We build banknote counters, binding machines and electric locks. We need a small brushless DC motor with its driver built in, because these machines supply only DC power and logic signals.

1. Volume is 50,000 a year. It is a middle-priced product.
2. Supply is 12 to 24 V DC, fused by the machine.
3. At 24 V it must give 6,000 rpm unloaded, 0.095 N·m continuously, and 0.196 N·m briefly at 3,000 rpm, drawing no more than 5.4 A.
4. It runs both ways and starts under load. It takes a PWM speed command and a direction signal, and returns a speed pulse.
5. The shaft carries 20 N sideways, 12 mm out from the mounting face, and 50 N lengthways in either direction.
6. It mounts on an aluminium plate of 150 x 150 x 5 mm in 25 °C air. The plate has an 18 mm centring bore and three M3 screws on a 31 mm circle, which enter the motor by 3 to 6 mm.
7. Our pinions have a 5 mm bore and need a flat 10 mm long, 4.5 mm across. The shaft ends 17 mm beyond the mounting face.
8. The bay is 44 mm across and 85 mm deep behind the plate. Mass is 400 g at most.
9. Our harness ends in a 2 x 5 crimp plug of 1.27 mm pitch for 0.46 mm posts. Its body is 6.75 x 3.05 mm and each contact carries 2.9 A. It goes in from the rear by hand and must hold against a 10 N pull. Trying it upside down must do no damage.
10. Rooms are dry. A dropped staple must not fall straight onto live parts.
11. A jammed mechanism must not burn the motor out, even if the fuse holds.
12. The maker is a small-motor works. Its presses stop at 60 tonnes, and it has no labour for dressing loose wires inside a motor.

The designer's answer:

**Torque and heat in a 44 mm bay**

1. **Motor constant.** Reaching 6,000 rpm on 24 V needs 24 / 628 = 0.038 V·s, which is also 0.038 N·m per ampere. The continuous torque takes 0.095 / 0.038 = 2.5 A. The peak takes 5.2 A, or about 5.6 A with drag and saturation.

2. **Inner rotor.** An outer rotor has a longer lever, but its stator sheds heat through a central tube. Round a 16 mm bearing, an 18 mm tube has 53 mm² of section. A can round a 40 mm stack, with a 1.0 mm wall at the seat, has π × 41 × 1.0 = 129 mm². The plate is the main heat sink, so the stator goes outside, pressed into the can.

3. **One drawn steel can, 42 mm across.** A tube with two end plates needs long screws outside the stack, and the bay leaves only 2 mm a side there. The can makes wall, mounting face and 18 mm pilot in one piece. The pilot holds the front bearing, so only 1.2 mm of that bearing lies behind the plate. Blanking 1.2 mm sheet at about 115 mm takes π × 115 × 1.2 × 300 = 130 kN, well inside the 60-tonne limit.

4. **Six teeth, four poles.** Each tooth carries one coil, so there are only six coils to wind. Eight poles would double the 200 Hz field frequency at 6,000 rpm, and halve the time the driver has for each step.

5. **A 28 mm stack.** It has 56 sheets of 0.5 mm M400-50A. Four coils of 39½ turns lie between two phases, 158 turns in all. With 86 mm a turn and 0.5 mm wire, the resistance is 0.0172 × 13.6 / 0.196 = 1.2 Ω. A 20 mm stack would need 221 turns of thinner wire in the same slots: 0.0172 × 15.5 / 0.140 = 1.9 Ω, and over half as much heat again.

6. **Rotor.** Two bonded neodymium rings, 20 mm across, leave a 0.4 mm air gap. Cogging repeats every 30°, so each ring's poles are skewed by 15° and the pair covers one full period. The sintered core grips the shaft over 11.7 mm only. That takes about 2.9 kN to press, and holds 2,900 N × 2.5 mm = 7 N·m.

**Holding the shaft without play**

7. **Two 625 bearings, 67.4 mm between centres.** The 20 N side load acts 10.7 mm outside the front one, which carries 20 × 78.1 / 67.4 = 23 N. The hardened stainless 420 shaft sees 20 × 10.7 / 12.3 = 17 MPa.

8. **Thrust.** The front outer ring sits on the pilot's floor, which takes a pull. It is also bonded over 110 mm², which takes a push at 50 / 110 = 0.45 MPa. Its inner ring is tight on the shaft and bonded there too. The rear ring slides in the cap. A wave washer presses it forward with 37 N/mm × 0.35 mm = 13 N. A shim of 0.1 to 0.7 mm, gauged before closing, absorbs the length tolerances.

**Driver and plug in the tail**

9. **Board ahead of the rear bearing.** Behind the bearing, the board would need a second cover, and the bearing a bracket of its own. Here one cap does both jobs. The price is that the board's 8.4 mm hole passes neither rotor nor bearing, so the board is fitted between them.

10. **Hall sensing.** Sensing by back-EMF has no signal at standstill, and locks start loaded. Three Hall latches under the board read a four-pole magnet on the shaft, 2 mm from the board.

11. **No loose wires.** Each phase is one wire over two opposite teeth. It ends on two copper pins that stand in the rear insulator and are soldered into the board. The board's three pegs are heat-staked.

12. **Socket.** Plus and ground have three brass posts each, so each post carries 5.4 / 3 = 1.8 A against 2.9 A. Three more posts carry the signals and make contact 0.5 mm later. The tenth place is empty, and the plug's matching way is blanked, so an inverted plug strikes a post. Even an unblanked plug meets ground with ground, and puts plus only on protected signal pins. Two ribs pinch the plug; there is no latch.

13. **Protection.** A shunt limits current to 7.6 A, which still means 7.6² × 1.2 = 69 W in a stalled winding. A supervisor therefore brakes the motor after 1 s of locked rotor. A thermistor lying against two coils stops it at about 115 °C.

14. **Cap openings.** Eight holes, two curved slots and a window let air in. A polyester disc under the cap covers them from the board's side. Its 19 mm centre hole passes the bearing and the air.

**Making, at 50,000 a year**

- Can and cap: drawn from DC01 and electrocoated. Draw corners are rounded; bearing and press seats are bored, reamed or turned afterwards, each pressing in one chucking.
- Laminations: progressive die, from strip with bonding varnish. Each stack is gauged to within 0.25 mm.
- Insulators and outlet: moulded in PA6, with drafted walls. The slot liners are 0.65 mm thick.
- Contacts and terminal pins: headed or pointed from wire.
- Rotor core: pressed and sintered; its bore is relieved and reamed.
- Hub, spacers and dust collar: turned from bar.
- End washers and shims: stamped. Disc: die cut.
- Shaft: cut from wire, flat milled, hardened, ground.
- Bought: bearings, magnets, wave washer, thermistor and board components.

**Assembly**

1. Bond the stack, push in both insulators, press in the pins, wind, solder and varnish.
2. Press the stator into the can. The ram bears on three bared pads of the yoke, 5,500 / 40 = 138 MPa, and stops on the can's rim. The stack's length tolerance goes into a run-out at the front.
3. Build the rotor, balance it, and magnetise all three rings in one fixture. Add the front spacer and bearing.
4. Lower the rotor in and bond the front bearing.
5. Press the contacts into the outlet and solder outlet and thermistor to the board. Set the board on its pegs, stake them, then solder the pins.
6. Add the rear spacer, bearing and dust collar.
7. Choose the shim. Lay shim and wave washer in the cap with grease, glue on the disc, and press cap and motor together.

Service means replacing the motor. Changing the board means pulling the cap, the dust collar and the rear bearing, unsoldering the pins and cutting off the pegs' heads.

**Check against the brief**

1. Volume: suited to the processes. Cost: not costed; it must be before release.
2. 12 to 24 V: the supply rail is specified for 30 V; to be tested.
3. Unloaded speed: 24 / 0.038 gives 6,030 rpm before drag, which may cost more than those 30 rpm; to be tested, and if it falls short each coil must lose a turn. Peak: 314 × 0.038 + 5.6 × 1.2 = 18.7 V of the 24 V, without warm copper and the coils' 1.8 mH; the estimated limit at this torque is 3,300 rpm, to be tested. Supply current is (61.5 + 37.6) / 24 = 4.1 A before warm copper, drag and driver losses; to be tested. Continuous torque: some 17 W of loss and coils near 100 °C are estimates; to be tested. Hotter air or a smaller plate means less torque.
4. Direction, loaded start and signals: planned, but the board's parts and tracks aren't in the model yet; they must be added, then tested.
5. Shaft loads: side load and pull are met. With preload the front bearing sees 0.6 × 23 + 0.5 × (50 + 13) = 45 N, against a static rating of 380 N or more, and the shaft 17 MPa against a yield of over 1,000. The push rests on the front bearing's two bonds, and is to be tested.
6. Mounting: met in nominal sizes for the screws, not for the pilot's fit. At 18 mm before paint it has no play in the bore, so it must be made smaller, to suit the bore's tolerance, and tested. The pilot is 18 mm across and 5 mm high, and the threads are 2.4 mm long. They line up with slots, so screws pass between the coils.
7. Shaft end: met but for the fit, at 5 mm, 4.5 mm across a 10 mm flat, and 17 mm out. It is ground to k5, 1 to 6 µm over 5 mm, to hold the bearings, so a pinion with a tight bore must be pressed on. This stays open: the end ahead of the bearing must be ground under 5 mm, unless the buyer confirms a looser bore.
8. Room: met, 42 mm across and 73.5 mm deep, stub included; plug and wires have 85 − 66 = 19 mm behind the rim. Mass: about 335 g, an estimate.
9. Plug: the pinch should hold some 15 N; to be tested. There is no latch, and the plug's sizes need confirming before the mould is cut. Upside down: to be tested; the harness must have the key's way blanked for the plug to be stopped.
10. Staple: met for a straight fall, as the disc covers the vents and the 9.6 mm dust collar the 9 mm shaft opening. A thin wire could still wander through the disc's centre hole.
11. Jam: to be tested; the supervisor's firmware is still to be written.
12. Maker's limits: met for loose wires, as there are none. Press load: blanking is calculated, drawing is to be tested.

One more weak spot is the PA6 in the insulators. It fills the thin liners, but beside hot coils it needs a heat-stabilised grade and an ageing test.

design.py (build123d, millimetres) builds the pieces and their assembly, and ends with product, the parts list, where each made piece names the folder of its shop programs. Its other words: bodies: what moves as one, the first standing still; joins: how the copies of a body hold; joints: a tree, each at 0 in the pose drawn; flexible: thin and springy; cables: drawn only; order: each copy with the way it comes from, and how far; show: about six seconds of the product at work; stands: false if it is held, hung or bolted down; mounted: what a wall, door or bench holds; set: formed after fitting; in_place: wound, tied or threaded where it sits; yearly: how many are made in a year; spec: the ratings, loads, sizes and flows of such a product; drives: what moves each axis.

FILE: design.py
"""42 mm inner-rotor brushless DC motor, 12 to 24 V: six slots, four poles, driver inside the can.

Each piece is built along z. In the motor, z runs from the mounting face (0) to the rear rim,
and seen from the rear, x points right and y up.
"""

from math import asin, cos, degrees, pi, radians, sin, tan

from build123d import *


# ---- Can, deep drawn; its seats are bored
CAN_D = 42
CAN_L = 66
CAN_T = 1.2  # strip thickness
CAN_EDGE_R = 0.8  # restruck front corner
RIM_R = 0.3
MOUTH_D = 40.4  # seat of the cap
RELIEF_D = 40.1  # the stack slides through here to its seat
SEAT_LEAD = 2  # taper into that seat
SEAT_RUNOUT = 0.5  # the stack's rear face is pressed to its depth from the rim; its length tolerance goes in here
POCKET_STOCK = 0.05  # a side, for the reamer
UNDERCUT_D = 16.1  # at the pocket's floor: the reamer's lead runs out in it, and the bearing goes right down
UNDERCUT_L = 1.5
PILOT_D = 18  # front bearing boss, centres the motor in its host
PILOT_H = 5
PILOT_HOLE_D = 12.5  # leaves a shoulder for the outer ring only
MOUNT_CIRCLE_D = 31  # three M3 for the host or a gearbox, in line with slots: a screw that is too long passes between the coils
MOUNT_COUNT = 3
MOUNT_ANGLES = [360 / MOUNT_COUNT * k for k in range(MOUNT_COUNT)]
MOUNT_THREAD = 3  # ISO metric M3 x 0.5; screws go 3 to 6 mm past the face
MOUNT_PITCH = 0.5
MOUNT_COLLAR_D = 4.2  # extruded inward, and tapped
MOUNT_COLLAR_H = 1.2
COIN_R = 0.3  # coined corners of both pressings
LEAD_IN = 0.3
LEAD_TAPER = 0.1  # lead-in of the cap's seat
SKIRT_TAPER = 0.05  # lead-in of the cap

# ---- Rear cap, drawn; heights count from its flange
CAP_T = 1
CAP_RECESS = 1.2
CAP_SKIRT = 3.5
SKIRT_STOCK = 0.15  # a side: the skirt is drawn so much wider, and turned to its press fit
CAP_EDGE_R = 0.4
PLATFORM_D = 28
PLATFORM_H = 1.2
BOSS_D = 17.5
BOSS_H = 5.7
STEP_D = 12.4
STEP_H = 7.2
STEP_R = 1.1
OPENING_D = 9
VENT_D = 3
VENT_CIRCLE_D = 33.5
VENT_ANGLES = [half + side * angle for half in (90, 270) for side in (1, -1) for angle in (35, 58)]
WINDOW_W = 9.4
WINDOW_Y = 15.2
ARC_SLOT_R = 11.4
ARC_SLOT_W = 1.4
ARC_SLOT_STARTS = (22, 202)
ARC_SLOT_SWEEP = 65
VENT_EDGE = 0.15  # the punch breaks the outer edge of holes and slots
DISC_D = 39.6  # insulating disc, shields the board from the cap and from what drops through its holes
DISC_HOLE_D = 19  # lets the bearing and the air through
DISC_T = 0.25

# ---- Outlet: a socket for the standard 2 x 5 crimp plug of 1.27 pitch (Samtec ISDF-05-D, 2.9 A a contact)
OUTLET_W = 11.4
OUTLET_Y = 14.3  # its flat side, below the axis
OUTLET_PLAY = 0.15  # round it
OUTLET_FLOAT = 0.5  # each way along the axis, for the heights of stack, posts and board
PLUG_L = 6.75  # of that plug's body, which is 3.05 thick
PLUG_W = 7.4  # the mouth
PLUG_Y = 15.7
PLUG_R = 19.3
PLUG_DEPTH = 6  # leaves the plug's back to a finger
GRIP_D = 0.9  # a round rib in each end of the mouth pinches the plug: some 15 N hold it, besides its contacts
GRIP_L = 3.5  # with its cone
GRIP_LEAD = 1.2
GRIP_PINCH = 0.1  # a side
OUTLET_FLOOR = 2
CORING_R = 19  # hollow under that floor
CORING_Y = 15.3
RIB_W = 1  # ribs that stop at the cap's skirt if the plug is wrenched
RIB_Y = 17.6
CONTACT_D = 0.46  # the standard's post
CONTACT_PITCH = 1.27
CONTACT_Y = 17.35
SUPPLY_REACH = 3.4  # into the mouth
SIGNAL_REACH = 2.9  # the signals make last and break first
CONTACT_COLLAR = (0.4, 0.4)  # larger than the pin by, and high
PIN_TAIL = 1  # through the board
PIN_PRESS = 0.01  # on the plain wire; a rolled knurl bites into the nylon and holds each pin
# Seen from the rear, the inner row first. The place without a pin is the key: there the plug's way is blanked, and strikes a pin if it is turned over.
# Even a plug without that blank meets ground with ground, and brings its plus to the guarded signal pins only
PINOUT = [("GND", "GND", "VM", "VM", "VM"), ("PWM_IN", "DIR_IN", "FG_OUT", "GND", None)]
CONTACTS = [((CONTACT_PITCH * (k - 2), CONTACT_PITCH * (0.5 - row) - CONTACT_Y), name) for row, names in enumerate(PINOUT) for k, name in enumerate(names) if name]
SUPPLY_SPOTS = [spot for spot, name in CONTACTS if name in ("VM", "GND")]
SIGNAL_SPOTS = [spot for spot, name in CONTACTS if spot not in SUPPLY_SPOTS]

# ---- Stator; u runs out along a tooth and v across it
TEETH = 6
TOOTH_PITCH = 360 / TEETH
TOOTH_ANGLES = [TOOTH_PITCH * (k + 0.5) for k in range(TEETH)]
SLOT_ANGLES = [TOOTH_PITCH * k for k in range(TEETH)]
SHEETS = 56  # each stack is gauged, and a sheet more or less brings it within 0.25 of its length
SHEET_T = 0.5
STACK_L = SHEETS * SHEET_T
STACK_Z = 12
STATOR_D = 40
STATOR_BORE = 20.8
TOOTH_W = 4.4
SHOE_U = 11.1  # back of the pole shoe
YOKE_R = 17.8  # bottom of the slots
SLOT_OPENING = 2
SLOT_CORNER_R = 0.3
KEY_D = 1.6  # grooves for the keys of the stacking and winding fixtures, and of the press, which clocks them to the mounting holes
KEY_ANGLES = TOOTH_ANGLES[::2]
PRESS = 0.06  # interference of the stack and of the cap in the can; each diameter is held to 0.01 either way

# ---- Insulators; heights count from the end of the stack
DRAFT = 0.6  # liners and socket
WALL_DRAFT = 1
ROOT_R = 0.25  # at the foot of the ring wall
LINER_T = 0.65
LINER_PLAY = 0.03  # at the root: a push fit, the liners being open and springy
LINER_L = STACK_L / 2 - 0.3
PLATE_D = 39
PLATE_BORE = 21.2
PAD_R = 18.6  # at each key the rear plate is cut back, and bares the yoke for the press: 40 mm2 in all, for 5.5 kN
PAD_W = 10
PAD_ANGLES = [angle - 7 for angle in KEY_ANGLES]  # clear of the wire's way to its pin
WALL_T = 0.9
WALL_H = 6.5
WALL_R = 17.35  # inside of the ring wall
FLANGE_U = 11.15
FLANGE_W = 9.4
SADDLE_R = 3  # round end of a tooth
SADDLE_Z = 0.3  # its centre
NOTCH_W = 1.8  # way in for the wire
POST_D = 2.5
PIN_D = 0.8  # terminal pins, the section of 20 AWG
TERMINAL_R = 18.2
TERMINAL_GRIP = 3
PEG_R = WALL_R + WALL_T / 2
PEGS = {90: 1.6, 210: 1.2, 330: 1.2}  # angle: diameter; the thick one clocks the board
PEG_PLAY = 0.2
PEG_HEAD = (1.8, 0.5)  # staked hot over the board: across and high, in peg diameters

# ---- Winding: each phase is one wire with a coil on two opposite teeth
COPPER_D = 0.5  # magnet wire
# The wire is 0.53 over its enamel and its layers nest; it is drawn thinner and square-packed in the same room
WIRE_D = 0.51
WIRE_PITCH = 0.515
LAYER_TURNS = (7, 7, 7, 7, 6, 5)  # from the tooth outward; the short layers clear the winding needle and the slot's bottom
WIRE_BEND_R = 0.55
WRAP_CORNERS = 6  # quarter turns round a terminal pin
WRAP_PITCH = 0.72
CROSSOVER_CHORDS = 10
PHASE_ANGLES = TOOTH_ANGLES[1:4]  # first teeth of U, V and W
COIL_U = SHOE_U + LINER_PLAY + LINER_T + LINER_L * tan(radians(DRAFT)) + WIRE_PITCH / 2  # innermost turn of the first layer
COIL_V = COIL_U - SHOE_U + TOOTH_W / 2
LEAD_LOW = STACK_L / 2 + WALL_T + WIRE_D  # through a notch
LEAD_HIGH = STACK_L / 2 + WALL_H + WIRE_PITCH / 2  # over the ring wall
CROSSOVER_R = WALL_R + WALL_T + WIRE_D

# ---- Board
BOARD_D = 39
BOARD_HOLE_D = 8.4
BOARD_T = 1.6
BOARD_Z = 51
LEAD_PLAY = 0.2
CONTACT_HOLE_D = 0.7
HALL_R = 7.5
HALL_ANGLES = (330, 30, 270)  # in line with teeth, 120 electrical degrees apart, for U, V and W

# ---- Thermistor: it hangs from the board into a slot, and lies against both coils there
BEAD_D = 3
BEAD_R = 15.2
BEAD_ANGLE = SLOT_ANGLES[-1]
BEAD_LEG_D = 0.4
BEAD_LEG_PITCH = 1.6
BEAD_SPOTS = [BEAD_R + side * BEAD_LEG_PITCH / 2 for side in (-1, 1)]  # radii of its legs

# ---- Rotor
SHAFT_D = 5  # ground to k5, so that the inner rings are tight
SHAFT_OUT = 17  # beyond the mounting face
SHAFT_STUB = 7.5  # beyond the rear rim
SHAFT_CHAMFER = 0.3
FLAT_L = 10  # for a pinion or a pulley's set screw
FLAT_ACROSS = 4.5
CORE_D = 15
CORE_RELIEF_D = 5.5  # from both ends: the core grips with its middle only, which takes 3 kN to press and holds 7 N m
CORE_RELIEF_L = 8
DRILL_POINT = 118  # leads the shaft into the land
MAGNET_D = 20  # leaves an air gap of 0.4
MAGNET_L = 13.8  # the pair is shorter than the core, so that the washers never squeeze it
MAGNET_SKEW = 15  # the poles wind so far along each ring: over the pair it is one period of the cogging, which cancels
GLUE_GAP = 0.12
END_WASHER_D = 19
END_WASHER_T = 1
SPACER_D = 7  # bears on the inner ring only
SLIP = 0.1
SHAFT_PRESS = 0.01  # interference of the core, the hub and the collar: hoop stresses of 170, 160 and 310 MPa
BREAK = 0.2  # chamfer of small turned pieces
HUB_D = 9.6
SENSOR_MAGNET_D = 18
SENSOR_MAGNET_L = 2.5
DUST_COLLAR_D = 9.6  # turns just behind the cap's opening
DUST_COLLAR_L = 1.9  # clears the cap with the thinnest shim too
DUST_FLANGE_T = 1
DUST_RECESS = (8.2, 0.3)  # in its outer face: diameter and depth
SENSOR_GAP = 2  # to the board; the Hall latches take 1.2 of it, and see 40 mT or more

# ---- Ball bearings 625-ZZ to ISO 15, and their preload
BEARING_D = 16
BEARING_W = 5
INNER_RING_D = 8.5
SHIELD_D = (8.6, 13.6)
SHIELD_RECESS = 0.3
BALLS = 7
BALL_D = 2.5
BALL_CIRCLE_D = 10.4
RACE_PLAY = 0.02
POCKET_PLAY = 0.01  # 0.01 to 0.03 with the tolerances of ring and pocket
BOND_PLAY = 0.02  # the front outer ring is bonded on its pocket's floor, and locates the shaft both ways
WAVE_D = (12.6, 15.7)
WAVE_T = 0.2  # 37 N per mm
WAVE_GAP = 0.5  # fitted height
WAVE_SQUEEZE = 0.35  # 13 N
WAVES = 3
SHIM_T = 0.4  # in the cap, behind the wave washer; gauged just before closing, from 0.1 to 0.7 in tenths, it sets the fitted height

# ---- Places along the axis
STACK_END_Z = STACK_Z + STACK_L
CAP_Z = CAN_L - CAP_RECESS
SHOULDER_Z = CAP_Z - CAP_SKIRT
SEAT_END_Z = STACK_Z - SEAT_RUNOUT
FRONT_BEARING_Z = CAN_T - PILOT_H
SHIM_Z = CAP_Z + BOSS_H - CAP_T - SHIM_T
REAR_BEARING_Z = SHIM_Z - WAVE_GAP - BEARING_W
SPACER_L = STACK_Z - END_WASHER_T - FRONT_BEARING_Z - BEARING_W
MAGNET_Z = STACK_Z + STACK_L / 2 - MAGNET_L
HUB_Z = STACK_END_Z + END_WASHER_T
HUB_L = REAR_BEARING_Z - SPACER_L - HUB_Z
SENSOR_MAGNET_Z = BOARD_Z - SENSOR_GAP - SENSOR_MAGNET_L
OUTLET_Z = BOARD_Z + BOARD_T
OUTLET_H = CAN_L - OUTLET_Z
RIB_H = SHOULDER_Z - OUTLET_FLOAT - OUTLET_Z
NECK_H = SHOULDER_Z + OUTLET_FLOAT - OUTLET_Z
CONTACT_Z = CAN_L - PLUG_DEPTH
TERMINAL_Z = STACK_END_Z + WALL_H - TERMINAL_GRIP
BEAD_Z = STACK_END_Z - BEAD_D / 2
HUB_SIZES = (HUB_D, SENSOR_MAGNET_Z - HUB_Z, SPACER_D - GLUE_GAP, HUB_L)
DUST_COLLAR_SIZES = (DUST_COLLAR_D, DUST_FLANGE_T, SPACER_D, DUST_COLLAR_L)

# ---- Ratings at 24 V
# Between two phases there are 158 turns, 1.2 ohm and 1.8 mH. With 0.51 T in the gap and the skew, they give 0.038 N m per ampere:
# about 6000 rpm unloaded, the rated torque at 4500 rpm, and the peak torque at 5.6 A in the winding up to 3300 rpm.
# The rated torque loses some 17 W when warm, and needs a metal plate at the mounting face; the peak is for short times.
VOLTS = 24
NO_LOAD_RPM = 6000
RATED_NM = 0.095
PEAK_NM = 0.196
PEAK_AMPS = 5.4
SIDE_LOAD = 20
THRUST = 50

UP = (Align.CENTER, Align.CENTER, Align.MIN)


def polar(radius, angle):
    return radius * cos(radians(angle)), radius * sin(radians(angle))


def outline(corners, plane=Plane.XY):
    """A face through corners (x, y), or (x, y, radius) where they are rounded."""
    with BuildSketch(plane) as sketch:
        Polygon(*[corner[:2] for corner in corners], align=None)
        for corner in corners:
            if len(corner) == 3:
                fillet(sketch.vertices().sort_by_distance(corner[:2])[0], corner[2])
    if sketch.sketch_local.face().normal_at().Z < 0:
        return outline(corners[::-1], plane)
    return sketch.sketch


def drafted_down(sketch, top, depth):
    """The sketch set at the height top and drawn down, narrowing by the mould's draft."""
    with BuildPart() as part:
        extrude(sketch.moved(Pos(Z=top)), depth, dir=(0, 0, -1))
        draft(part.faces() - part.faces().filter_by(Plane.XY), Plane((0, 0, top), z_dir=(0, 0, -1)), DRAFT)
    return part.part


def ring(outside, bore, height, edge=0):
    """A plain ring on z = 0, its four edges chamfered."""
    with BuildPart() as part:
        with BuildSketch():
            Circle(outside / 2)
            Circle(bore / 2, mode=Mode.SUBTRACT)
        extrude(amount=height)
        if edge:
            chamfer(part.edges().filter_by(GeomType.CIRCLE), edge)
    return part.part


# ---------------------------------------------------------------- housing


def can_outside():
    """Half section of the can's outside as drawn, from the axis to the front corner."""
    return [(0, -PILOT_H), (PILOT_D / 2, -PILOT_H, CAN_EDGE_R), (PILOT_D / 2, 0, COIN_R), (CAN_D / 2, 0, CAN_EDGE_R)]


def can_inside():
    """Half section of its inside as drawn; the wall of the bearing pocket is ironed."""
    seat = BEARING_D / 2 - POCKET_STOCK
    return [(0, FRONT_BEARING_Z), (seat, FRONT_BEARING_Z, 0.1), (seat, CAN_T, CAN_T), (CAN_D / 2 - CAN_T, CAN_T, COIN_R)]


def can_seats():
    """What is bored out: the seats of the stack and of the cap, each with its shoulder and lead-in, and the relief between them."""
    stack, relief, mouth = STATOR_D / 2, RELIEF_D / 2, MOUTH_D / 2
    return [
        (0, SEAT_END_Z), (stack, SEAT_END_Z), (stack, STACK_END_Z), (relief, STACK_END_Z + SEAT_LEAD), (relief, SHOULDER_Z),
        (mouth, SHOULDER_Z), (mouth, CAN_L - LEAD_IN), (mouth + LEAD_TAPER, CAN_L), (0, CAN_L),
    ]


def make_can():
    with BuildPart() as can:
        wall = [(CAN_D / 2, CAN_L, RIM_R), (CAN_D / 2 - CAN_T, CAN_L)]
        revolve(outline(can_outside() + wall + can_inside()[::-1], Plane.XZ), Axis.Z)
        revolve(outline(can_seats(), Plane.XZ), Axis.Z, mode=Mode.SUBTRACT)
        with Locations((0, 0, FRONT_BEARING_Z)):
            Cylinder((BEARING_D + BOND_PLAY) / 2, BEARING_W, align=UP, mode=Mode.SUBTRACT)
            Cylinder(UNDERCUT_D / 2, UNDERCUT_L, align=UP, mode=Mode.SUBTRACT)
        Hole(PILOT_HOLE_D / 2)
        with Locations((0, 0, CAN_T)), PolarLocations(MOUNT_CIRCLE_D / 2, MOUNT_COUNT):
            Cylinder(MOUNT_COLLAR_D / 2, MOUNT_COLLAR_H, align=UP)
            Hole(MOUNT_THREAD / 2)
    return can.part


def cap_outside():
    """Half section of the cap's outside as drawn, from the axis to the skirt."""
    return [
        (0, STEP_H), (STEP_D / 2, STEP_H, STEP_R), (STEP_D / 2, BOSS_H, COIN_R),
        (BOSS_D / 2, BOSS_H, CAP_EDGE_R), (BOSS_D / 2, PLATFORM_H, COIN_R),
        (PLATFORM_D / 2, PLATFORM_H, COIN_R), (PLATFORM_D / 2, 0, COIN_R),
        ((MOUTH_D + PRESS) / 2 + SKIRT_STOCK, 0, CAP_EDGE_R + SKIRT_STOCK),
    ]


def cap_inside():
    """Its inside as drawn, one thickness in; the corners over which the sheet runs are full."""
    radii = (0.1, CAP_T, 0.1, CAP_T, 0.1, CAP_T, 0.1)
    return [(0, STEP_H - CAP_T)] + [(r - CAP_T, z - CAP_T, radius) for (r, z, _), radius in zip(cap_outside()[1:], radii)]


def make_rear_cap():
    skirt = (MOUTH_D + PRESS) / 2
    with BuildPart() as cap:
        foot = [(skirt + SKIRT_STOCK, -CAP_SKIRT), (skirt + SKIRT_STOCK - CAP_T, -CAP_SKIRT)]
        revolve(outline(cap_outside() + foot + cap_inside()[::-1], Plane.XZ), Axis.Z)
        turned_off = [(skirt, 0), (skirt, LEAD_IN - CAP_SKIRT), (skirt - SKIRT_TAPER, -CAP_SKIRT), (CAN_D / 2, -CAP_SKIRT), (CAN_D / 2, 0)]
        revolve(outline(turned_off, Plane.XZ), Axis.Z, mode=Mode.SUBTRACT)
        Cylinder((BEARING_D + POCKET_PLAY) / 2, BOSS_H - CAP_T, align=UP, mode=Mode.SUBTRACT)
        with BuildSketch():
            Circle(OPENING_D / 2)
            with Locations(*[polar(VENT_CIRCLE_D / 2, angle) for angle in VENT_ANGLES]):
                Circle(VENT_D / 2)
            for start in ARC_SLOT_STARTS:
                with BuildLine(mode=Mode.PRIVATE):
                    arc = CenterArc((0, 0), ARC_SLOT_R, start, ARC_SLOT_SWEEP)
                SlotArc(arc, ARC_SLOT_W)
            with Locations((0, WINDOW_Y)):
                Rectangle(WINDOW_W, CAN_D, align=(Align.CENTER, Align.MIN))
            with Locations((0, OUTLET_PLAY - OUTLET_Y)):
                Rectangle(OUTLET_W + 2 * OUTLET_PLAY, CAN_D, align=(Align.CENTER, Align.MAX))
        extrude(amount=STEP_H, both=True, mode=Mode.SUBTRACT)
        outer = [face for face in cap.faces().filter_by(Plane.XY) if round(face.center().Z, 2) in (0, PLATFORM_H)]
        chamfer([edge for face in outer for hole in face.inner_wires() if hole.length < pi * BOSS_D for edge in hole.edges()], VENT_EDGE)
    return cap.part


def disc_notch():
    """Clears the outlet and its ribs."""
    gap = 2 * OUTLET_PLAY
    right = [(OUTLET_W / 2 + gap, gap - OUTLET_Y), (OUTLET_W / 2 + gap, gap - RIB_Y), (DISC_D / 2, gap - RIB_Y), (DISC_D / 2, -CAN_D / 2)]
    return right + [(-x, y) for x, y in reversed(right)]


def make_insulating_disc():
    with BuildPart() as disc:
        with BuildSketch():
            Circle(DISC_D / 2)
            Circle(DISC_HOLE_D / 2, mode=Mode.SUBTRACT)
            add(outline(disc_notch()), mode=Mode.SUBTRACT)
        extrude(amount=DISC_T)
    return disc.part


# ---------------------------------------------------------------- socket


def arched(width, flat, radius):
    """A section of the socket: a flat side toward the axis, and an arch that follows the can."""
    with BuildSketch() as sketch:
        Circle(radius)
        with Locations((0, -flat)):
            Rectangle(width, radius, align=(Align.CENTER, Align.MAX), mode=Mode.INTERSECT)
    return sketch.sketch


def outlet_mouth():
    """The room for the plug, less the two ribs that pinch it."""
    rib = [(0, 0), (GRIP_D / 2, 0), (GRIP_D / 2, GRIP_L - GRIP_LEAD), (0, GRIP_L)]
    with BuildPart() as grip:
        revolve(outline(rib, Plane.XZ), Axis.Z)
    with BuildPart() as mouth:
        add(drafted_down(arched(PLUG_W, PLUG_Y, PLUG_R), OUTLET_H, PLUG_DEPTH))
        with Locations((0, -CONTACT_Y, OUTLET_H - PLUG_DEPTH)), GridLocations(PLUG_L - 2 * GRIP_PINCH + GRIP_D, 0, 2, 1):
            add(grip, mode=Mode.SUBTRACT)
    return mouth.part


def make_outlet():
    coring = drafted_down(arched(PLUG_W + 2 * WALL_T, CORING_Y, CORING_R), 0, OUTLET_H - PLUG_DEPTH - OUTLET_FLOOR)
    with BuildPart() as outlet:
        add(drafted_down(arched(OUTLET_W, OUTLET_Y, RELIEF_D / 2 - OUTLET_PLAY), NECK_H, NECK_H))
        add(drafted_down(arched(OUTLET_W + 2 * RIB_W, RIB_Y, STATOR_D / 2 - OUTLET_PLAY), RIB_H, RIB_H))
        extrude(arched(OUTLET_W, OUTLET_Y, MOUTH_D / 2 - OUTLET_PLAY).moved(Pos(Z=NECK_H)), OUTLET_H - NECK_H, taper=DRAFT)
        add(outlet_mouth(), mode=Mode.SUBTRACT)
        add(coring, rotation=(0, 180, 0), mode=Mode.SUBTRACT)
        with Locations(*SUPPLY_SPOTS, *SIGNAL_SPOTS):
            Hole((CONTACT_D - PIN_PRESS) / 2)
    return outlet.part


def pin_profile(diameter, below, above, collar=None):
    """Half section of a pin that is pointed at both ends; a collar stands on z = 0."""
    r, point = diameter / 2, diameter / 4
    middle = [(r, 0), (r + collar[0] / 2, 0), (r + collar[0] / 2, collar[1]), (r, collar[1])] if collar else []
    return [(0, -below), (r - point, -below), (r, 2 * point - below), *middle, (r, above - 2 * point), (r - point, above), (0, above)]


def contact_profile(reach):
    return pin_profile(CONTACT_D, CONTACT_Z - BOARD_Z + PIN_TAIL, reach, CONTACT_COLLAR)


def terminal_profile():
    return pin_profile(PIN_D, 0, OUTLET_Z + PIN_TAIL - TERMINAL_Z)


def make_supply_contact():
    with BuildPart() as contact:
        revolve(outline(contact_profile(SUPPLY_REACH), Plane.XZ), Axis.Z)
    return contact.part


def make_signal_contact():
    with BuildPart() as contact:
        revolve(outline(contact_profile(SIGNAL_REACH), Plane.XZ), Axis.Z)
    return contact.part


# ---------------------------------------------------------------- stator


def slot_corners(inset=0, opening=SLOT_OPENING):
    """A slot on the x axis, its walls moved in by inset. Its opening runs into the bore; without one, the shoes' backs meet."""
    half, quarter = radians(TOOTH_PITCH / 2), radians(TOOTH_PITCH / 4)
    shoe, side, yoke = SHOE_U + inset, TOOTH_W / 2 + inset, YOKE_R - inset

    def beside_tooth(u, v):
        return u * cos(half) + v * sin(half), v * cos(half) - u * sin(half)

    lip = (shoe - opening / 2 * sin(half)) / cos(half)
    lower = [(STATOR_BORE / 2 - 1, -opening / 2), (lip, -opening / 2)] if opening else []
    lower += [(*beside_tooth(shoe, side), SLOT_CORNER_R), (*beside_tooth((yoke - side * sin(quarter)) / cos(quarter), side), SLOT_CORNER_R)]
    upper = [(x, -y, *radius) for x, y, *radius in reversed(lower)]
    return lower + [(yoke / cos(quarter), 0, yoke)] + upper + ([] if opening else [(lip, 0)])


def make_stator_lamination():
    slot = outline(slot_corners())
    with BuildPart() as sheet:
        with BuildSketch():
            Circle((STATOR_D + PRESS) / 2)
            Circle(STATOR_BORE / 2, mode=Mode.SUBTRACT)
            with PolarLocations(0, TEETH):
                add(slot, mode=Mode.SUBTRACT)
            with Locations(*[polar(STATOR_D / 2, angle) for angle in KEY_ANGLES]):
                Circle(KEY_D / 2, mode=Mode.SUBTRACT)
        extrude(amount=SHEET_T)
    return sheet.part


def liner_outside():
    """What one slot's liner fills, from the end of the stack down."""
    return drafted_down(outline(slot_corners(LINER_PLAY, 0)), 0, LINER_L)


def liner_room():
    """The room for the wire inside it, from above the walls down through the liner."""
    lean = tan(radians(DRAFT))
    top = outline(slot_corners(LINER_PLAY + LINER_T - WALL_H * lean, SLOT_OPENING + 2 * (WALL_H + LINER_L) * lean))
    return drafted_down(top, WALL_H, WALL_H + LINER_L)


def saddles(radius, length):
    """A half round on the end of each tooth."""
    with BuildPart() as part:
        with Locations((0, 0, SADDLE_Z)), PolarLocations((FLANGE_U + WALL_R) / 2, TEETH, TOOTH_ANGLES[0]):
            Cylinder(radius, length, rotation=(0, 90, 0))
        split(bisect_by=Plane.XY)
    return part.part


def saddle_hollows():
    """They are cored out from the stack's side."""
    return saddles(SADDLE_R - WALL_T, WALL_R - FLANGE_U - 3 * WALL_T)


def peg(diameter, staked):
    """It stands in the board. As moulded it has a pointed stud, of which the head is formed."""
    across, high = (diameter * share for share in PEG_HEAD)
    with BuildPart() as part:
        Cylinder(diameter / 2, BOARD_T, align=UP)
        with Locations((0, 0, BOARD_T)):
            if staked:
                Cylinder(across / 2, high, align=UP)
            else:
                Cylinder(diameter / 2, high * (across / diameter) ** 2, align=UP)
        chamfer(part.edges().group_by(Axis.Z)[-1], BREAK if staked else LEAD_IN)
    return part.part


def insulator(terminals, staked=False):
    """Lines half of each slot and carries the coil ends; the rear one also holds the pins, and the board on pegs that are staked over it."""
    lean = (WALL_H - WALL_T) * tan(radians(WALL_DRAFT))
    wall = [(WALL_R + WALL_T, WALL_T, ROOT_R), (WALL_R + WALL_T - lean, WALL_H), (WALL_R + lean, WALL_H), (WALL_R, WALL_T, ROOT_R)]
    section = outline([(PLATE_BORE / 2, 0), (PLATE_D / 2, 0), (PLATE_D / 2, WALL_T), *wall, (PLATE_BORE / 2, WALL_T)], Plane.XZ)
    liner, room = liner_outside(), liner_room()
    ends, hollows = saddles(SADDLE_R, WALL_R - FLANGE_U + WALL_T / 2), saddle_hollows()
    notch = drafted_down(Pos(WALL_R, COIL_V) * Rectangle(4 * WALL_T, NOTCH_W), WALL_H, WALL_H - WALL_T)
    with BuildPart() as part:
        revolve(section, Axis.Z)
        with PolarLocations(0, TEETH, TOOTH_ANGLES[0]):
            add(notch, mode=Mode.SUBTRACT)
        with BuildSketch(Plane.XY.offset(WALL_T)):
            with PolarLocations(FLANGE_U, TEETH, TOOTH_ANGLES[0]):
                Rectangle(WALL_T, FLANGE_W)
        extrude(amount=WALL_H - WALL_T, taper=WALL_DRAFT)
        add(ends)
        add(hollows, mode=Mode.SUBTRACT)
        if terminals:
            with BuildSketch():
                with PolarLocations(PLATE_D / 2, len(PAD_ANGLES), PAD_ANGLES[0]):
                    Rectangle(PAD_W, PAD_W)
                Circle(PAD_R, mode=Mode.SUBTRACT)
            extrude(amount=WALL_T, mode=Mode.SUBTRACT)
            with BuildSketch(Plane.XY.offset(WALL_T)):
                with PolarLocations(TERMINAL_R, TEETH):
                    Circle(POST_D / 2)
            extrude(amount=WALL_H - WALL_T, taper=WALL_DRAFT)
            with Locations((0, 0, WALL_H)), PolarLocations(TERMINAL_R, TEETH):
                Hole((PIN_D - PIN_PRESS) / 2, TERMINAL_GRIP)
            with BuildSketch(Plane.XY.offset(WALL_T)):
                with Locations(*[polar(PEG_R, angle) for angle in PEGS]):
                    Circle(POST_D / 2)
            extrude(amount=BOARD_Z - STACK_END_Z - WALL_T, taper=WALL_DRAFT)
            for angle, diameter in PEGS.items():
                with Locations((*polar(PEG_R, angle), BOARD_Z - STACK_END_Z)):
                    add(peg(diameter, staked))
        with PolarLocations(0, TEETH):
            add(liner)
            add(room, mode=Mode.SUBTRACT)
    return part.part


def make_front_insulator():
    return insulator(terminals=False)


def make_rear_insulator():
    return insulator(terminals=True, staked=True)


def make_terminal_pin():
    with BuildPart() as pin:
        revolve(outline(terminal_profile(), Plane.XZ), Axis.Z)
    return pin.part


def corner_bends(points):
    """The bends at the inner points of a polygon, each as (start, middle, end)."""
    bends = []
    for before, corner, after in zip(points, points[1:], points[2:]):
        way_in, way_out = (corner - before).normalized(), (after - corner).normalized()
        half = radians(way_in.get_angle(way_out) / 2)
        leg, rise = WIRE_BEND_R * tan(half), WIRE_BEND_R / cos(half) - WIRE_BEND_R
        bends.append((corner - way_in * leg, corner + (way_out - way_in).normalized() * rise, corner + way_out * leg))
    return bends


def coil_bends():
    """The half rounds of a coil on a tooth along x. The wire changes lane at the -z end, and layer at the +z end."""

    def half_round(end, *places):
        a, b = (Vector(COIL_U + lane * WIRE_PITCH, side * (COIL_V + layer * WIRE_PITCH), end * (STACK_L / 2 + SADDLE_Z)) for layer, lane, side in places)
        return a, (a + b) / 2 + Vector(0, 0, end * (a - b).length / 2), b

    layers = [layer for layer, turns in enumerate(LAYER_TURNS) for _ in range(turns)]
    bends, lane = [], LAYER_TURNS[0]
    for layer, next_layer in zip(layers, layers[1:] + layers[-1:]):
        next_lane = lane + (1 if layer % 2 else -1)
        bends += [half_round(-1, (layer, lane, 1), (layer, next_lane, -1)), half_round(1, (layer, next_lane, -1), (next_layer, next_lane, 1))]
        lane = next_lane
    return bends


def wrap_points(angle):
    """The wire's end round the terminal pin at this angle: it meets the pin on the outside, and climbs."""
    half = (PIN_D + WIRE_D) / 2
    points = [Vector(TERMINAL_R + half, -POST_D, LEAD_HIGH)]
    for k in range(WRAP_CORNERS + 1):
        x, y = polar(half * 2**0.5, 45 + 90 * k)
        points.append(Vector(TERMINAL_R + x, y, LEAD_HIGH + k * WRAP_PITCH / 4))
    return [point.rotate(Axis.Z, angle) for point in points]


def winding_path():
    """One phase as (first point, bends, last point): from its pin through the first coil,
    round the outside of the front insulator, through the opposite coil, to a star pin."""

    def opposite(points):
        return [Vector(-point.X, point.Y, -point.Z) for point in points]

    coil = coil_bends()
    first, last = coil[0][0], coil[-1][-1]
    notch = degrees(asin(first.Y / CROSSOVER_R))
    way_in = [Vector(*polar(CROSSOVER_R, notch), LEAD_LOW), Vector(first.X, first.Y, LEAD_LOW), first]
    way_out = [last, Vector(last.X, last.Y, -LEAD_HIGH)]
    past_peg = [Vector(last.X, 0, -LEAD_HIGH)]
    start, end = TOOTH_PITCH / 3, 180 - notch
    shares = [k / CROSSOVER_CHORDS for k in range(CROSSOVER_CHORDS)]
    crossover = [Vector(*polar(CROSSOVER_R, start + share * (end - start)), share * (LEAD_HIGH - LEAD_LOW) - LEAD_HIGH) for share in shares]
    head, tail = wrap_points(TOOTH_PITCH / 2)[::-1] + way_in, opposite(way_out + past_peg) + wrap_points(180 + TOOTH_PITCH / 2)
    bends = corner_bends(head) + coil + corner_bends(way_out + crossover + opposite(way_in)) + [opposite(bend) for bend in coil] + corner_bends(tail)
    return head[0], bends, tail[-1]


def make_phase_winding():
    first, bends, last = winding_path()
    ends = [first] + [bend[-1] for bend in bends]
    straights = [Edge.make_line(a, b) for a, b in zip(ends, [bend[0] for bend in bends] + [last])]
    path = Wire(straights + [Edge.make_three_point_arc(*bend) for bend in bends])
    with BuildPart() as winding:
        with BuildSketch(Plane(first, z_dir=bends[0][0] - first)):
            Circle(WIRE_D / 2)
        sweep(path=path, clean=False)
    return winding.part


def make_driver_board():
    with BuildPart() as board:
        with BuildSketch():
            Circle(BOARD_D / 2)
            Circle(BOARD_HOLE_D / 2, mode=Mode.SUBTRACT)
            with Locations(*[polar(TERMINAL_R, angle) for angle in SLOT_ANGLES]):
                Circle((PIN_D + LEAD_PLAY) / 2, mode=Mode.SUBTRACT)
            with Locations(*SUPPLY_SPOTS, *SIGNAL_SPOTS):
                Circle(CONTACT_HOLE_D / 2, mode=Mode.SUBTRACT)
            with Locations(*[polar(radius, BEAD_ANGLE) for radius in BEAD_SPOTS]):
                Circle((BEAD_LEG_D + LEAD_PLAY) / 2, mode=Mode.SUBTRACT)
            for angle, diameter in PEGS.items():
                with Locations(polar(PEG_R, angle)):
                    Circle((diameter + PEG_PLAY) / 2, mode=Mode.SUBTRACT)
        extrude(amount=BOARD_T)
    return board.part


def make_thermistor():
    """An insulated bead on two legs."""
    with BuildPart() as thermistor:
        Cylinder(BEAD_D / 2, 2 * BEAD_D / 3)
        chamfer(thermistor.edges().filter_by(GeomType.CIRCLE), LEAD_IN)
        with GridLocations(BEAD_LEG_PITCH, 0, 2, 1):
            Cylinder(BEAD_LEG_D / 2, OUTLET_Z + PIN_TAIL - BEAD_Z, align=UP)
    return thermistor.part


# ---------------------------------------------------------------- rotor


def make_shaft():
    with BuildPart() as shaft:
        with BuildSketch(Plane.XY.offset(-SHAFT_OUT)):
            Circle(SHAFT_D / 2)
        extrude(amount=SHAFT_OUT + CAN_L + SHAFT_STUB)
        chamfer(shaft.edges().filter_by(GeomType.CIRCLE), SHAFT_CHAMFER)
        with Locations((0, FLAT_ACROSS - SHAFT_D / 2, -SHAFT_OUT)):
            Box(SHAFT_D, SHAFT_D, FLAT_L, align=(Align.CENTER, Align.MIN, Align.MIN), mode=Mode.SUBTRACT)
    return shaft.part


def core_end():
    """Half section of one face of the core; its chamfers end in lands, so that the punches have no feather edge."""
    inner, outer, land = CORE_RELIEF_D / 2, (CORE_D - GLUE_GAP) / 2, 0.25
    return [(inner, LEAD_IN), (inner + land, LEAD_IN), (inner + land + LEAD_IN, 0), (outer - land - LEAD_IN, 0), (outer - land, LEAD_IN), (outer, LEAD_IN)]


def make_rotor_core():
    bore, relief = (SHAFT_D - SHAFT_PRESS) / 2, CORE_RELIEF_D / 2
    end = [(bore, CORE_RELIEF_L + (relief - bore) / tan(radians(DRILL_POINT / 2))), (relief, CORE_RELIEF_L)] + core_end()
    with BuildPart() as core:
        revolve(outline(end + [(r, STACK_L - z) for r, z in reversed(end)], Plane.XZ), Axis.Z)
    return core.part


def make_magnet_ring():
    return ring(MAGNET_D, CORE_D, MAGNET_L, LEAD_IN)


def make_end_washer():
    return ring(END_WASHER_D, SHAFT_D + SLIP, END_WASHER_T)


def make_spacer():
    return ring(SPACER_D, SHAFT_D + SLIP, SPACER_L, BREAK)


def stepped_bush(large, large_l, small, length):
    """A turned bush that is pressed on the shaft, its large end on z = 0."""
    with BuildPart() as bush:
        Cylinder(large / 2, large_l, align=UP)
        Cylinder(small / 2, length, align=UP)
        Hole((SHAFT_D - SHAFT_PRESS) / 2)
        ends = bush.edges().filter_by(GeomType.CIRCLE).group_by(Axis.Z)
        chamfer(ends[0] + ends[-1], BREAK)
    return bush.part


def make_sensor_hub():
    return stepped_bush(*HUB_SIZES)


def make_dust_collar():
    with BuildPart() as collar:
        add(stepped_bush(*DUST_COLLAR_SIZES))
        Cylinder(DUST_RECESS[0] / 2, DUST_RECESS[1], align=UP, mode=Mode.SUBTRACT)
        chamfer(collar.edges().filter_by(GeomType.CIRCLE).filter_by_position(Axis.Z, DUST_RECESS[1], DUST_RECESS[1]).sort_by(SortBy.RADIUS)[0], BREAK)
    return collar.part


def make_sensor_magnet():
    return ring(SENSOR_MAGNET_D, SPACER_D, SENSOR_MAGNET_L, LEAD_IN)


def make_bearing_inner_ring():
    with BuildPart() as inner:
        add(ring(INNER_RING_D, SHAFT_D, BEARING_W, BREAK))
        with Locations((0, 0, BEARING_W / 2)):
            Torus(BALL_CIRCLE_D / 2, (BALL_D + RACE_PLAY) / 2, mode=Mode.SUBTRACT)
    return inner.part


def make_bearing_outer_ring():
    """The outer ring in one with its shields, its cage and its balls"""
    with BuildPart() as outer:
        Cylinder(BEARING_D / 2, BEARING_W, align=UP)
        chamfer(outer.edges().filter_by(GeomType.CIRCLE), LEAD_IN)
        Hole(SHIELD_D[0] / 2)
        with Locations((0, 0, 0), (0, 0, BEARING_W - SHIELD_RECESS)):
            Cylinder(SHIELD_D[1] / 2, SHIELD_RECESS, align=UP, mode=Mode.SUBTRACT)
        with Locations((0, 0, BEARING_W / 2)), PolarLocations(BALL_CIRCLE_D / 2, BALLS, 180 / BALLS):
            Sphere(BALL_D / 2)
    return outer.part


def make_shim():
    return ring(WAVE_D[1], WAVE_D[0], SHIM_T)


def make_wave_washer():
    """At its free height: in the motor it reaches into the bearing and the shim by its squeeze."""
    rise, steps = (WAVE_GAP + WAVE_SQUEEZE - WAVE_T) / 2, 12 * WAVES
    rims = [Edge.make_spline([(*polar(d / 2, 360 * k / steps), rise * (1 + cos(2 * pi * WAVES * k / steps))) for k in range(steps)], periodic=True) for d in WAVE_D]
    with BuildPart() as washer:
        extrude(Face.make_surface_from_curves(*rims), WAVE_T, dir=(0, 0, 1))
    return washer.part


# The motor lies on its side: output shaft toward +x, outlet at the bottom.
MOTOR = Plane(origin=(CAN_L, 0, CAN_D / 2), x_dir=(0, -1, 0), z_dir=(-1, 0, 0)).location


def at(z, spot=(0, 0), turn=0):
    return MOTOR * Location((*spot, z), (0, 0, turn))

if __name__ == "__main__":
    lamination, winding, terminal = make_stator_lamination(), make_phase_winding(), make_terminal_pin()
    supply, signal = make_supply_contact(), make_signal_contact()
    magnet, washer, spacer = make_magnet_ring(), make_end_washer(), make_spacer()
    inner, outer = make_bearing_inner_ring(), make_bearing_outer_ring()
    assembly = Compound(children=[
        at(0) * make_can(),  # Can-1
        at(CAP_Z) * make_rear_cap(),  # Rear cap-1
        at(SHOULDER_Z - DISC_T) * make_insulating_disc(),  # Insulating disc-1
        at(OUTLET_Z) * make_outlet(),  # Outlet-1
        *[at(CONTACT_Z, spot) * supply for spot in SUPPLY_SPOTS],  # Supply contact
        *[at(CONTACT_Z, spot) * signal for spot in SIGNAL_SPOTS],  # Signal contact
        *[at(STACK_Z + k * SHEET_T) * lamination for k in range(SHEETS)],  # Stator lamination
        at(STACK_Z) * Rot(180, 0, 0) * make_front_insulator(),  # Front insulator-1
        at(STACK_END_Z) * make_rear_insulator(),  # Rear insulator-1
        *[at(TERMINAL_Z, polar(TERMINAL_R, angle)) * terminal for angle in SLOT_ANGLES],  # Terminal pin
        *[at(STACK_Z + STACK_L / 2, turn=angle) * winding for angle in PHASE_ANGLES],  # Phase winding
        at(BOARD_Z) * make_driver_board(),  # Driver board-1
        at(BEAD_Z, polar(BEAD_R, BEAD_ANGLE), BEAD_ANGLE) * make_thermistor(),  # Thermistor-1
        at(0) * make_shaft(),  # Shaft-1
        at(STACK_Z) * make_rotor_core(),  # Rotor core-1
        *[at(MAGNET_Z + k * MAGNET_L, turn=(k - 0.5) * MAGNET_SKEW) * magnet for k in range(2)],  # Magnet ring
        *[at(z) * washer for z in (STACK_Z - END_WASHER_T, STACK_END_Z)],  # End washer
        at(HUB_Z) * make_sensor_hub(),  # Sensor hub-1
        at(SENSOR_MAGNET_Z) * make_sensor_magnet(),  # Sensor magnet-1
        *[at(z) * spacer for z in (FRONT_BEARING_Z + BEARING_W, HUB_Z + HUB_L)],  # Spacer
        *[at(z) * inner for z in (FRONT_BEARING_Z, REAR_BEARING_Z)],  # Bearing inner ring
        *[at(z) * outer for z in (FRONT_BEARING_Z, REAR_BEARING_Z)],  # Bearing outer ring
        at(REAR_BEARING_Z + BEARING_W + DUST_COLLAR_L) * Rot(180, 0, 0) * make_dust_collar(),  # Dust collar-1
        at(SHIM_Z) * make_shim(),  # Shim-1
        at(REAR_BEARING_Z + BEARING_W - WAVE_SQUEEZE / 2) * make_wave_washer(),  # Wave washer-1
    ])


def made(folder, material, finish):
    return {"folder": folder, "material": material, "finish": finish}


def copies(piece, count):
    return [f"{piece}-{k + 1}" for k in range(count)]


def put(*names, side):
    """One step of assembly: along the axis, from the rear (side -1) or from the front (side 1)."""
    return {"put": list(names), "from": [side, 0, 0], "travel": 100}


REAR, FRONT = -1, 1
sheets, windings, terminals = copies("Stator lamination", SHEETS), copies("Phase winding", 3), copies("Terminal pin", TEETH)
contacts = copies("Supply contact", len(SUPPLY_SPOTS)) + copies("Signal contact", len(SIGNAL_SPOTS))
magnets = copies("Magnet ring", 2)

product = {
    "name": "42 mm brushless DC motor with driver, 24 V",
    "yearly": 50000,
    "pieces": {
        "Can": made("can", "steel DC01", "black paint"),
        "Rear cap": made("rear_cap", "steel DC01", "black paint"),
        "Insulating disc": made("insulating_disc", "PET", "black plastic"),
        "Outlet": made("outlet", "PA6", "white plastic"),
        "Supply contact": made("supply_contact", "brass C260", "tin"),
        "Signal contact": made("signal_contact", "brass C260", "tin"),
        # The strip is bought with its insulating and bonding varnish
        "Stator lamination": made("stator_lamination", "electrical steel M400-50A", "steel"),
        "Front insulator": made("front_insulator", "PA6", "#26262a plastic"),
        "Rear insulator": {**made("rear_insulator", "PA6", "#26262a plastic"), "set": True},
        "Terminal pin": made("terminal_pin", "copper", "tin"),
        "Phase winding": {**made("phase_winding", "copper", "copper"), "flexible": True},
        "Driver board": made("driver_board", "FR4", "black plastic"),
        "Shaft": made("shaft", "stainless steel 420", "stainless steel"),
        "Rotor core": made("rotor_core", "sintered steel", "steel"),
        "End washer": made("end_washer", "brass C260", "brass"),
        "Sensor hub": made("sensor_hub", "brass C360", "brass"),
        "Spacer": made("spacer", "brass C360", "brass"),
        "Dust collar": made("dust_collar", "free-cutting steel 11SMnPb30", "blackened steel"),
        "Shim": made("shim", "stainless steel 304", "stainless steel"),
        "Thermistor": {"bought": "PTC thermistor DIN 44081, 110 C, 100 ohm cold, bead 3 mm", "finish": "grey plastic", "grams": 0.1},
        "Magnet ring": {"bought": "bonded NdFeB ring magnet 20 x 15 x 13.8, 4 poles radial, Br 0.72 T", "finish": "dark grey paint", "grams": 11.3},
        "Sensor magnet": {"bought": "bonded ferrite ring magnet 18 x 7 x 2.5, 4 poles on one face", "finish": "dark grey paint", "grams": 2},
        "Bearing inner ring": {"bought": "BEARING 625"},
        "Bearing outer ring": {"bought": "BEARING 625"},
        "Wave washer": {"bought": "bearing preload wave washer 12.6 x 15.7 x 0.2, 3 waves, 0.85 free", "material": "spring steel", "finish": "blackened steel", "grams": 0.1, "flexible": True},
    },
    "bodies": {
        "stator": ["Can-1"],
        "rotor": ["Shaft-1", "Rotor core-1", *magnets, *copies("End washer", 2), "Sensor hub-1", "Sensor magnet-1", *copies("Spacer", 2), *copies("Bearing inner ring", 2), "Dust collar-1"],
    },
    "joins": [
        ["Rear cap-1", "Can-1", "press"],  # the seat also takes retaining compound
        ["Bearing outer ring-1", "Can-1", "glue"],  # retaining compound: 110 mm2 hold over 300 N for good
        ["Insulating disc-1", "Rear cap-1", "glue"],
        *[[a, b, "glue"] for a, b in zip(sheets, sheets[1:])],  # the strip's bonding varnish, cured in the stack
        *[[sheet, "Can-1", "press"] for sheet in sheets],  # the bonded stack goes in as one, with retaining compound
        *[[pin, "Rear insulator-1", "press"] for pin in terminals],
        *[[wire, terminals[(k + end) % TEETH], "solder"] for k, wire in enumerate(windings) for end in (2, 5)],
        ["Rear insulator-1", "Driver board-1", "stake"],
        *[[pin, "Driver board-1", "solder"] for pin in terminals + contacts],
        ["Thermistor-1", "Driver board-1", "solder"],  # its bead is bedded against both coils in heat-conducting silicone
        *[[contact, "Outlet-1", "press"] for contact in contacts],
        ["Rotor core-1", "Shaft-1", "press"],
        ["Rotor core-1", "Shaft-1", "glue"],  # retaining compound in the land and its reliefs: it alone holds ten times the peak torque
        *[[magnet, "Rotor core-1", "glue"] for magnet in magnets],
        *[[washer, "Rotor core-1", "glue"] for washer in copies("End washer", 2)],
        ["Sensor hub-1", "Shaft-1", "press"],  # hub and collar also take retaining compound
        ["Dust collar-1", "Shaft-1", "press"],
        ["Sensor magnet-1", "Sensor hub-1", "glue"],
        *[[inner, "Shaft-1", "press"] for inner in copies("Bearing inner ring", 2)],  # tight by the shaft's k5, and the front one bonded too; drawn at the nominal size
    ],
    "joints": [{"name": "rotor", "type": "hinge", "on": "stator", "moves": "rotor", "at": [CAN_L, 0, CAN_D / 2], "axis": [1, 0, 0]}],
    # All three phases and both magnet rings drive the rotor; one of each is named
    "drives": [{"joint": "rotor", "by": ["Phase winding-1", "Magnet ring-1"], "rated": RATED_NM, "peak": PEAK_NM, "speed": NO_LOAD_RPM * 6}],
    # Rails: VM, 12 to 24 V from the host, 5.4 A peak, over three contacts a pole; the host has the fuse and the stop button, which cuts VM.
    #   It bears 30 V for good; a flat clamp holds surges under 40 V.
    #   3.3 V, 14 mA, from the board's regulator, for the Hall latches, the thermistor and the supervisor. The controller makes its own gate and logic supplies from VM.
    # Motor: DRV8306 and three MOSFET half bridges, limited to 7.6 A by the shunt; each phase ends on two terminal pins in the board.
    # Sensors: three Hall latches under the board, on tracks to the controller's Hall inputs.
    #   The thermistor feeds the controller's enable input, and stops an overloaded motor at about 115 C.
    # Brake: electric only. The supervisor shorts the phases while PWM stays low, after 1 s of a locked rotor, when VM passes 30 V, and after a thermal stop.
    # Signals: PWM and direction come in through series resistors and clamps; the speed pulse goes out through a 60 V open drain.
    # All of it runs in pins and copper, and ends at the outlet's socket: the motor has no loose cable.
    "cables": [],
    "order": [
        {"group": "wound stator", "steps": [
            {"put": [sheets[0]]},
            *[put(sheet, side=REAR) for sheet in sheets[1:]],
            put("Front insulator-1", side=FRONT),
            put("Rear insulator-1", side=REAR),
            put(*terminals, side=REAR),
            *[{"put": [wire], "in_place": "wound"} for wire in windings],
        ]},
        # The three rings are bought unmagnetised, and magnetised on the rotor in one fixture: the sensor magnet's poles line up with the middle of the skewed ones.
        {"group": "rotor", "steps": [
            {"put": ["Shaft-1"]},
            put("Rotor core-1", side=REAR),
            put("End washer-1", side=FRONT),
            *[put(name, side=REAR) for name in (*magnets, "End washer-2", "Sensor hub-1", "Sensor magnet-1")],
            put("Spacer-1", side=FRONT),
            put("Bearing inner ring-1", "Bearing outer ring-1", side=FRONT),
        ]},
        {"group": "driver", "steps": [
            {"put": ["Outlet-1"]},
            put(*contacts, side=REAR),
            put("Driver board-1", side=FRONT),
            put("Thermistor-1", side=FRONT),
        ]},
        # The cap lies boss down in the press, and the motor comes down on it. Its pocket centres shim and wave washer, and grease keeps them there.
        {"group": "cap", "steps": [
            {"put": ["Rear cap-1"]},
            put("Shim-1", side=FRONT),
            put("Wave washer-1", side=FRONT),
            put("Insulating disc-1", side=FRONT),
        ]},
        # The board's hole is smaller than the rotor and the bearing, so it goes in between them; to change it, cap and rear bearing are pulled.
        {"put": ["Can-1"]},
        put("@wound stator", side=REAR),  # the ram bears on the yoke's three pads, and stops on the can's rim
        put("@rotor", side=REAR),
        put("@driver", side=REAR),  # the pegs are staked first, then the pins are soldered from above
        put("Spacer-2", side=REAR),
        put("Bearing inner ring-2", "Bearing outer ring-2", side=REAR),
        put("Dust collar-1", side=REAR),
        put("@cap", side=REAR),
    ],
    "show": [
        {"move": {"rotor": 360}, "seconds": 1.5},
        {"move": {"rotor": 1800}, "seconds": 2.5, "steady": True},
        {"move": {"rotor": 0}, "seconds": 2},
    ],
    "stands": False,
    "mounted": ["Can-1"],
    "spec": {
        "size": [SHAFT_OUT + CAN_L + SHAFT_STUB, CAN_D, CAN_D],
        "grams": 335,
        "volts": VOLTS,
        "watts": round(VOLTS * PEAK_AMPS),
        "loads": [
            {"joint": "rotor", "newton_metres": PEAK_NM},
            {"on": "Shaft-1", "newtons": SIDE_LOAD, "way": [0, 0, -1], "at": [CAN_L + SHAFT_OUT - FLAT_L / 2, 0, CAN_D / 2]},
            *[{"on": "Shaft-1", "newtons": THRUST, "way": [side, 0, 0], "at": [CAN_L + SHAFT_OUT, 0, CAN_D / 2]} for side in (REAR, FRONT)],
        ],
        "mates": [["Can-1", f"PCD {MOUNT_CIRCLE_D}"], ["Can-1", f"M{MOUNT_THREAD}"]],
    },
}
